**Kick-off: three-neck round-bottom flask, 3000 mL**

Our kilo-lab customers run stirred reactions and distillations at the 2 to 3 litre scale. They want one vessel that takes a stirrer, a condenser and a dropping funnel or thermometer together. We will make 3000 a year. Factory cost should stay under €60.

**Must fit**
- Three mouths in one plane, each a standard 24/40 socket (ASTM E676): 24 mm at the mouth, 20 mm at 40 mm depth, taper 1:10 on diameter.
- Size 24 joint clips, which need a rim of 29 to 33 mm over a neck of no more than 30 mm.
- Heating mantles and cork rings made for a round bulb of 185 to 195 mm. These carry the weight.
- A lined clamp, opening 20 to 45 mm, which steadies the centre neck.
- Drying cabinets with 300 mm clear height.

**Must do**
- Hold 3000 mL below the side openings.
- Let an 18 mm tool pass straight through every mouth into the bulb.
- Take ware up to 60 mm wide on neighbouring mouths without touching.
- Show the contents clearly.
- Weigh no more than 1.0 kg empty, since it is lifted with one hand.

**Loads and environment**
- Full vacuum for day-long runs.
- A lasting sideways load of 100 N at the centre rim, or 40 N at a side rim. Taller ware on a side mouth gets its own clamp.
- From a cold bath at -80 °C to a mantle at 250 °C, changed slowly; autoclaving at 121 °C.
- Water, common solvents including dichloromethane and toluene, and hydrochloric acid.

Materials, processes and suppliers are open. Please come back with a layout, a making route and a verdict on each point above.

**Design reasoning**

## What loads the vessel

Full vacuum puts 0.1 MPa on the outside. It also pulls each cone into its socket with 0.101 MPa × π × 12² = 46 N.

The sideways loads matter more. 100 N at the centre rim bends everything below it, and the moment grows down to the bulb. The ring or mantle carries the weight: 30 N of water and about 8 N of flask.

## A material that is clear, inert and calm in heat

Metals hide the contents. Clear plastics fail on 250 °C or on dichloromethane. That leaves glass.

Heat chooses the glass. I assume 20 K through the wall, with stress EαΔT / 2(1−ν):
- soda-lime: 70 000 × 9×10⁻⁶ × 20 / 1.6 = 7.9 MPa
- borosilicate 3.3: 64 000 × 3.3×10⁻⁶ × 20 / 1.6 = 2.6 MPa

I allow 7 MPa for lasting tension, so soda-lime is out. Fused silica would be calmer still, but its material and hotter working don't suit a €60 flask.

## Options weighed

| Choice | Taken | Alternative | Why it loses |
|---|---|---|---|
| Bulb diameter | 192 mm | 185 mm | With a 3 mm wall the whole sphere holds only 3.0 L, so the liquid would stand in the necks |
| Bulb wall | 3 mm | 4 mm | The shell alone is 4π × 94² × 4 mm³, or 0.99 kg; the sockets take it over 1.0 kg |
| Side necks | lean out 6° | upright, 62 mm from the centre | 60 mm ware has 2 mm of air, and the openings drop to the 3 L level |
| Side necks | lean out 6° | lean out 20° | The sideways part of the ware's weight rises from 10% to 34% |
| Centre neck | 37 mm tube | 30 mm tube | Bending stress at its lower seal rises from 2.2 to 3.6 MPa, before any local peak |
| Seats | ground before sealing | ground in the finished flask | A spoiled seat scraps a flask instead of one socket, which works against the €60 |

## Three litres below the side openings

The inside radius is 93 mm, so the full sphere holds 4/3 × π × 93³ = 3.37 L. Three litres stand about 151 mm above the bottom of the bulb.

The side necks must therefore enter high, yet their mouths must stand well apart. Leaning does both. Each side seat has its small end 64.5 mm from the centre axis and 209 mm up. Its mouth comes out 68.7 mm from the axis and 11 mm below the centre mouth. The lowest edge of the opening, after rounding, is at 153 mm. That leaves about 40 mL in hand.

## How the height adds up

The bulb flares into the centre neck with a 17 mm radius outside and 20 mm inside, which keeps the wall at 3 mm round the curve. The flare runs out at 203 mm, and the neck is cut at 204 mm. A 16 mm shank keeps the sealing flame off the ground seat, and the seat takes 40 mm. The total is 260 mm.

## Sockets that lock, release and hang free

The taper's half angle has a tangent of 0.05. Greased glass has a friction of about 0.1, so a cone stays put until it is twisted or pulled out. A 0.8 mm rounding at the mouth leads the cone in.

Right below each seat the bore opens out, to 31 mm in the centre and 24 mm at the sides. The grinding tool can run out there, and a long drip tip hangs free. The 20 mm small end is the narrowest place on the way in.

The rim bead stands about 1.6 mm proud of the neck beneath, for the clip. It measures 32.4 mm on the centre socket and 31.8 mm on the side ones. The wall under the bead is 2.8 and 2.5 mm respectively.

## The waist, where a neck is slimmest

Just above the small end, the centre socket narrows to 27.4 mm outside with a 3.4 mm wall. Its section modulus there is 1380 mm³, so 100 N at the rim gives 100 × 34 / 1380 = 2.5 MPa. A 14 mm blend into the shoulder keeps the local peak down. I estimate a peak of 1.6 times that at the waist, or 4 MPa, and one near 6 MPa in the flare, still to be tested.

## Sealing a slanted tube to a sphere

The bulb gets a short collar round each side hole, so that tube meets tube, 3 mm wall to 3 mm wall. The collar blends into the sphere with an 8 mm radius outside and 9 mm inside. An even wall would need 11 mm inside, so this leaves extra glass where the neck bends most.

The seam is oval. It lies 18 mm below the seat on the inner side and 46 mm on the outer. The side tube's end is hollowed to a 60 mm radius to follow the collar. At the height of the centre seal there are 30 mm between the neck tubes for the flame.

## Pieces, materials and processes

| Piece | Count | Material | Process | What it asks of the shape |
|---|---|---|---|---|
| Bulb | 1 | borosilicate glass 3.3 | Blown, turning, in a split mould and cracked off in the neck; side holes blown out and reamed to collars by hand | Round about one axis, generous flare, fillets round the holes |
| Centre socket | 1 | borosilicate glass 3.3, seat ground | 37 × 3 mm tube drawn down, tooled and beaded on a glass lathe, then ground | Relief below the seat, plain shank to seal by |
| Side socket | 2 | borosilicate glass 3.3, seat ground | 30 × 3 mm tube, worked the same way; end then coped with a 120 mm core drill | The same, and an end that follows the collar |

At 3000 a year one split mould earns its keep. Blowing the bulb from tube would stretch the glass too far to keep a heavy wall. Both side sockets are the same piece, turned by 180°.

Only the two sizes of tube and the glass for the bulb are bought. There are no fasteners, adhesives or gaskets.

## Order of assembly

1. Tool, bead, anneal, grind and gauge the sockets. Cope and wash the side ones.
2. Blow and anneal the bulb, crack off its neck and raise the two collars in one plane.
3. Seal on the centre socket in the lathe.
4. Seal on the side sockets in a jig, each along its own axis, and blow the seams smooth.
5. Anneal the whole flask at 560 °C and check it for strain in polarised light.
6. Gauge the seats again, leak-test, wash and pack.

## Check against the brief

| Target | Verdict |
|---|---|
| 3000 mL below the side openings | Met at a 3 mm wall, by about 40 mL. A bulb blown 0.5 mm heavy all over would use that up, so first bulbs are to be measured |
| Mantle, 185 to 195 mm | Met: 192 mm |
| Height under 300 mm | Met: 260 mm |
| Mass up to 1.0 kg | Met: about 865 g |
| 24/40 sockets in one plane | Drawn to the standard; gauging after the final anneal is to be tested |
| 18 mm tool | Met: 20 mm at the narrowest |
| 60 mm ware side by side | Met: about 9 mm apart at the closest |
| Size 24 clip | Met: rims 32.4 and 31.8 mm, necks 29.1 and 28.5 mm |
| Clamp, 20 to 45 mm | Met: 37 mm, but the straight band is only about 7 mm long, so a wide jaw also touches the shoulder |
| Clear view | Met: only the seats are matt |
| Full vacuum | Sphere 0.1 × 96 / (2 × 3) = 1.6 MPa in compression; seals to be tested |
| 100 N at the centre rim | Not shown: 2.5 MPa at the waist by hand, but the flare's estimated 6 MPa plus 2.6 MPa from 20 K of heat makes 8.6 MPa, over the 7 MPa I allow. The temperature difference in the neck walls is to be worked out, and the flare made thicker if the sum stays too high; local peaks to be tested |
| 40 N at a side rim | Not shown: peak at the oval seal estimated at 6 MPa, and the same heat would take it past 7 MPa too. The seal needs thicker glass unless the neck walls prove to see no more than about 7 K; to be tested |
| -80 to 250 °C, autoclave, chemicals | The glass suits them; thermal cycling to be tested |
| 3000 a year | The route suits it; output to be tested in a first batch |
| Under €60 | Not costed; glass, mould, lathe and sealing time, grinding and scrap are to be priced before release |

Trade-offs I accept:
- **Side necks are the weak point.** 100 N there would give an estimated 15 MPa, so tall ware needs its own clamp.
- **A full flask must not hang level from the centre socket.** Pour with a hand under the bulb. Someone will still pour by the neck alone, so the centre socket has a heavy wall from bead to waist. It then sees 38 N × 130 mm / 1380 mm³ = 3.6 MPa, with an estimated peak of 5.8 MPa. A 2.4 mm waist would see 5.3 MPa and a peak of 8.5 MPa, over the 7 MPa I allow.
- **It isn't a pressure vessel.** 0.3 bar inside pushes an unclipped stopper out with 14 N.
- **It can't stand by itself.** A foot would spoil the fit in the mantle.

design.py (build123d, millimetres) builds the pieces and their assembly, and ends with product, the parts list, where each made piece names the folder of its shop programs. Its other words: bodies: what moves as one, the first standing still; joins: how the copies of a body hold; order: each copy with the way it comes from, and how far; stands: false if it is held, hung or bolted down; carries: the load of its use; yearly: how many are made in a year; spec: the ratings, loads, sizes and flows of such a product.

FILE: design.py
from math import cos, radians, sin

from build123d import *


# Sockets: standard taper 24/40 (ASTM E676), 24 at the mouth and 20 at a depth of 40
MOUTH_R = 12
GROUND_L = 40
TAPER = 1 / 20  # on the radius
THROAT_R = MOUTH_R - TAPER * GROUND_L
LEAD_IN = 0.8
WAIST_Z = 2  # above the throat
CENTRE_WAIST_WALL, SIDE_WAIST_WALL = 3.5, 2.5  # heavier in the centre, since someone will pour a full flask by that neck
CENTRE_WAIST_R = THROAT_R + TAPER * WAIST_Z + CENTRE_WAIST_WALL
SIDE_WAIST_R = THROAT_R + TAPER * WAIST_Z + SIDE_WAIST_WALL
CENTRE_LIP_WALL, SIDE_LIP_WALL = 2.8, 2.5  # under the bead, where a joint clip still has to fit round

# Rim bead, which a joint clip hooks under
BEAD_PROUD = 1.4
BEAD_H = 5
BEAD_CREST = 3.4  # below the rim
BEAD_TOP_R, BEAD_UNDER_R, BEAD_BLEND = 2, 3, 1.5

# Bulb and centre neck
BULB_R = 96  # 3000 mL stand below the side necks
WALL = 3  # heavy wall, alike in the bulb and the three neck tubes
HEIGHT = 260
NECK_R = 18.5
FLARE = 17
CENTRE_SHANK = 16  # from the throat down to the butt seal in the plain tube
CENTRE_THROAT_Z = HEIGHT - GROUND_L
CENTRE_SEAM_Z = CENTRE_THROAT_Z - CENTRE_SHANK

# Side necks
SIDE_R = 15
LEAN = 6
SIDE_THROAT_X = 64.5
SIDE_THROAT_Z = 209
SIDE_SHANK = 27  # from the throat down to the middle of the oval seal
BEVEL = 40  # of the tube's end, which follows the bulb
COPE_R = 60  # that end is coped with a core drill, where a diamond saw would leave it flat
SEAL_BLEND = 8
SEAL_LIP = 9  # the seal's round inside, which leaves the wall thicker there
NECK_L = 65  # from its throat, a side neck reaches the room of the bulb

# Shoulders from the tube up, as (r, z above the throat, corner radius)
CENTRE_SHOULDER = [(NECK_R, -7, 10), (CENTRE_WAIST_R, WAIST_Z, 14)]
SIDE_SHOULDER = [(SIDE_R, -2, 5), (SIDE_WAIST_R, WAIST_Z, 6)]
# The bore opens out right below the seat, so that the lap runs out and a cone's tip hangs free
CENTRE_RELIEF = (NECK_R - WALL, -10, 8)
SIDE_RELIEF = (SIDE_R - WALL, -4, 4)

CENTRE_THROAT = Location((0, 0, CENTRE_THROAT_Z))
SIDE_THROATS = [Rot(0, 0, turn) * Location((SIDE_THROAT_X, 0, SIDE_THROAT_Z), (0, LEAN, 0)) for turn in (180, 0)]
COPE = Location((0, 0, -SIDE_SHANK), (0, BEVEL, 0)) * Location((0, 0, -COPE_R), (90, 0, 0))  # its axis, from a side throat


def section(corners):
    """The half section between the axis and a run of (r, z) corners; a third number rounds that corner."""
    points = [(0, corners[0][1]), *[c[:2] for c in corners], (0, corners[-1][1])]
    with BuildSketch() as half:
        with BuildLine():
            Polyline(points, close=True)
        make_face()
        for r, z, radius in [c for c in corners if len(c) == 3]:
            fillet(half.vertices().sort_by_distance((r, z, 0))[0], radius)
    return half.sketch


def revolved(half):
    """A half section, spun about z."""
    with BuildPart() as body:
        with BuildSketch(Plane.YZ):
            add(half)
        revolve(axis=Axis.Z)
    return body.part


def bulb_section(inset):
    """The sphere, flaring into the plain centre neck."""
    with BuildSketch() as half:
        with BuildLine():
            arc = CenterArc((0, BULB_R), BULB_R - inset, -90, 180)
            Line(arc @ 1, arc @ 0)
        make_face()
        add(section([(NECK_R - inset, BULB_R), (NECK_R - inset, CENTRE_SEAM_Z)]))
        fillet(half.vertices().sort_by_distance((NECK_R, 2 * (BULB_R - inset), 0))[0], FLARE + inset)
    return half.sketch


def bulb_form(inset, blend):
    """The sphere, its neck and the collars of the two side holes as a solid: the outside, or the room within."""
    with BuildPart() as collar:
        Cylinder(SIDE_R - inset, NECK_L, align=(Align.CENTER, Align.CENTER, Align.MAX))
        with Locations(COPE):
            Cylinder(COPE_R, NECK_L, mode=Mode.INTERSECT)
    with BuildPart() as form:
        add(revolved(bulb_section(inset)))
        with Locations(*SIDE_THROATS):
            add(collar.part)
        sphere = form.faces().sort_by(SortBy.AREA)[-1]
        roots = sphere.edges().filter_by(GeomType.BSPLINE)
        fillet(roots, blend)
    return form.part


def make_bulb():
    with BuildPart() as bulb:
        add(bulb_form(0, SEAL_BLEND))
        add(bulb_form(WALL, SEAL_LIP), mode=Mode.SUBTRACT)
    return bulb.part


def seat(z):
    """The radius of the ground seat at z above the throat."""
    return THROAT_R + TAPER * z


def socket_outside(shank, shoulder, lip_wall):
    """From the tube's end up: shank, shoulder, waist, a cone round the seat, then the bead."""
    under, bead = GROUND_L - BEAD_H, MOUTH_R + lip_wall + BEAD_PROUD
    return [(shoulder[0][0], -shank), *shoulder, (seat(under) + lip_wall, under, BEAD_BLEND),
            (bead, GROUND_L - BEAD_CREST, BEAD_UNDER_R), (bead, GROUND_L, BEAD_TOP_R), (MOUTH_R, GROUND_L)]


def socket_tube(shank, shoulder, relief, lip_wall):
    """A socket on its own length of neck tube, about its throat."""
    with BuildPart() as socket:
        add(revolved(section(socket_outside(shank, shoulder, lip_wall))))
        bore = [(relief[0], -shank), relief, (THROAT_R, 0), (MOUTH_R, GROUND_L)]
        add(revolved(section(bore)), mode=Mode.SUBTRACT)
        mouth = socket.edges().group_by(Axis.Z)[-1].sort_by(SortBy.RADIUS)[0]
        fillet(mouth, LEAD_IN)
    return socket.part


def make_centre_socket():
    return socket_tube(CENTRE_SHANK, CENTRE_SHOULDER, CENTRE_RELIEF, CENTRE_LIP_WALL)


def make_side_socket():
    with BuildPart() as socket:
        add(socket_tube(NECK_L, SIDE_SHOULDER, SIDE_RELIEF, SIDE_LIP_WALL))
        with Locations(COPE):
            Cylinder(COPE_R, NECK_L, mode=Mode.SUBTRACT)
    return socket.part


if __name__ == "__main__":
    bulb, centre_socket, side_socket = make_bulb(), make_centre_socket(), make_side_socket()
    assembly = Compound(children=[
        Location() * bulb,  # Bulb-1
        CENTRE_THROAT * centre_socket,  # Centre socket-1
        *[throat * side_socket for throat in SIDE_THROATS],  # Side socket
    ])

GLASS = "borosilicate glass 3.3"
GROUND = "frosted glass"  # only the seat is ground matt, and the shank below it stays clear
SOCKETS = ["Centre socket-1", "Side socket-1", "Side socket-2"]
MOUTH = [0, 0, HEIGHT]
CONE = "NS 24/40 cone"
product = {
    "name": "Three-neck round-bottom flask, 3000 mL, 24/40",
    "yearly": 3000,
    "pieces": {
        "Bulb": {"folder": "bulb", "material": GLASS, "finish": "clear"},
        "Centre socket": {"folder": "centre_socket", "material": GLASS, "finish": "clear", "inside": GROUND},
        "Side socket": {"folder": "side_socket", "material": GLASS, "finish": "clear", "inside": GROUND},
    },
    "bodies": {"flask": ["Bulb-1", *SOCKETS]},
    # Three flame seals, one round and two oval, made with the seats ready ground; the flask is then annealed as one
    "joins": [[socket, "Bulb-1", "weld"] for socket in SOCKETS],
    "order": [
        {"put": ["Bulb-1"]},
        {"put": ["Centre socket-1"], "from": [0, 0, 1], "travel": 20},
        {"put": ["Side socket-1"], "from": [-sin(radians(LEAN)), 0, cos(radians(LEAN))], "travel": 40},
        {"put": ["Side socket-2"], "from": [sin(radians(LEAN)), 0, cos(radians(LEAN))], "travel": 40},
    ],
    "stands": False,  # it lies in the user's ring or mantle, with a clamp on the centre neck
    "carries": [{"on": ["Bulb-1"], "newtons": 30}],  # three litres of water
    "spec": {
        "size": [2 * BULB_R, 2 * BULB_R, HEIGHT],
        "grams": 865,
        "mates": [[socket, "NS 24/40 socket"] for socket in SOCKETS],
        "wetted": ["Bulb-1", *SOCKETS],
        "meets": ["water", "ethanol", "acetone", "toluene", "dichloromethane", "hydrochloric acid", "autoclave"],
        "range_c": [-80, 250],
        "celsius": [-80, 250],
        "loads": [{"in": "Bulb-1", "bar": -1},  # full vacuum, with the user's cones in all three sockets
                  {"on": "Centre socket-1", "newtons": 100, "way": [1, 0, 0], "at": MOUTH}],  # a side push on the rim
        # Filling: down each neck, from its mouth into the bulb
        "flows": [{"of": "water", "bar": 0, "in": list((throat * Pos(0, 0, GROUND_L - 1)).position), "out": [0, 0, BULB_R], "bore": 19}
                  for throat in (CENTRE_THROAT, *SIDE_THROATS)],
        # A greased cone (friction 0.1, grease shear 3 kPa) that is seated with 15 N; all three sockets work alike
        "acts": [
            {"act": "lift", "mate": "bench", "grip": "Centre socket-1", "at": [0, 0, CENTRE_THROAT_Z - 12], "by": ["weight"],
             "curve": [[0, 8.5], [100, 8.5]], "source": "worked"},
            {"act": "ground joint", "mate": CONE, "hold": "Centre socket-1", "at": MOUTH, "by": ["grease"],
             "curve": [[0, 0], [GROUND_L - 1, 0.5], [GROUND_L - 0.2, 8], [GROUND_L, 15]], "source": "usual seating force"},
            {"act": "twist the cone to spread the grease", "mate": CONE, "hold": "Centre socket-1", "at": MOUTH, "by": ["grease"],
             "curve": [[0, 0], [3, 200], [15, 90], [180, 90]], "source": "worked"},
            {"act": "push the clip on under the bead", "mate": "joint clip 24", "hold": "Centre socket-1", "at": [0, 0, HEIGHT - BEAD_H], "by": ["the user's clip"],
             "curve": [[0, 0], [6, 18], [10, 0], [13, -4], [15, 0]], "source": "estimated"},
            {"act": "pull the clip off", "mate": "joint clip 24", "hold": "Centre socket-1", "at": [0, 0, HEIGHT - BEAD_H], "by": ["the user's clip"],
             "curve": [[0, 0], [2, 15], [5, 0], [9, -4], [15, 0]], "source": "estimated"},
            {"act": "pull the cone out of the ground joint", "mate": CONE, "hold": "Centre socket-1", "at": MOUTH, "by": ["grease"],
             "curve": [[0, 13], [0.2, 8], [1, 1], [GROUND_L, 0.3]], "source": "worked"},
        ],
    },
}
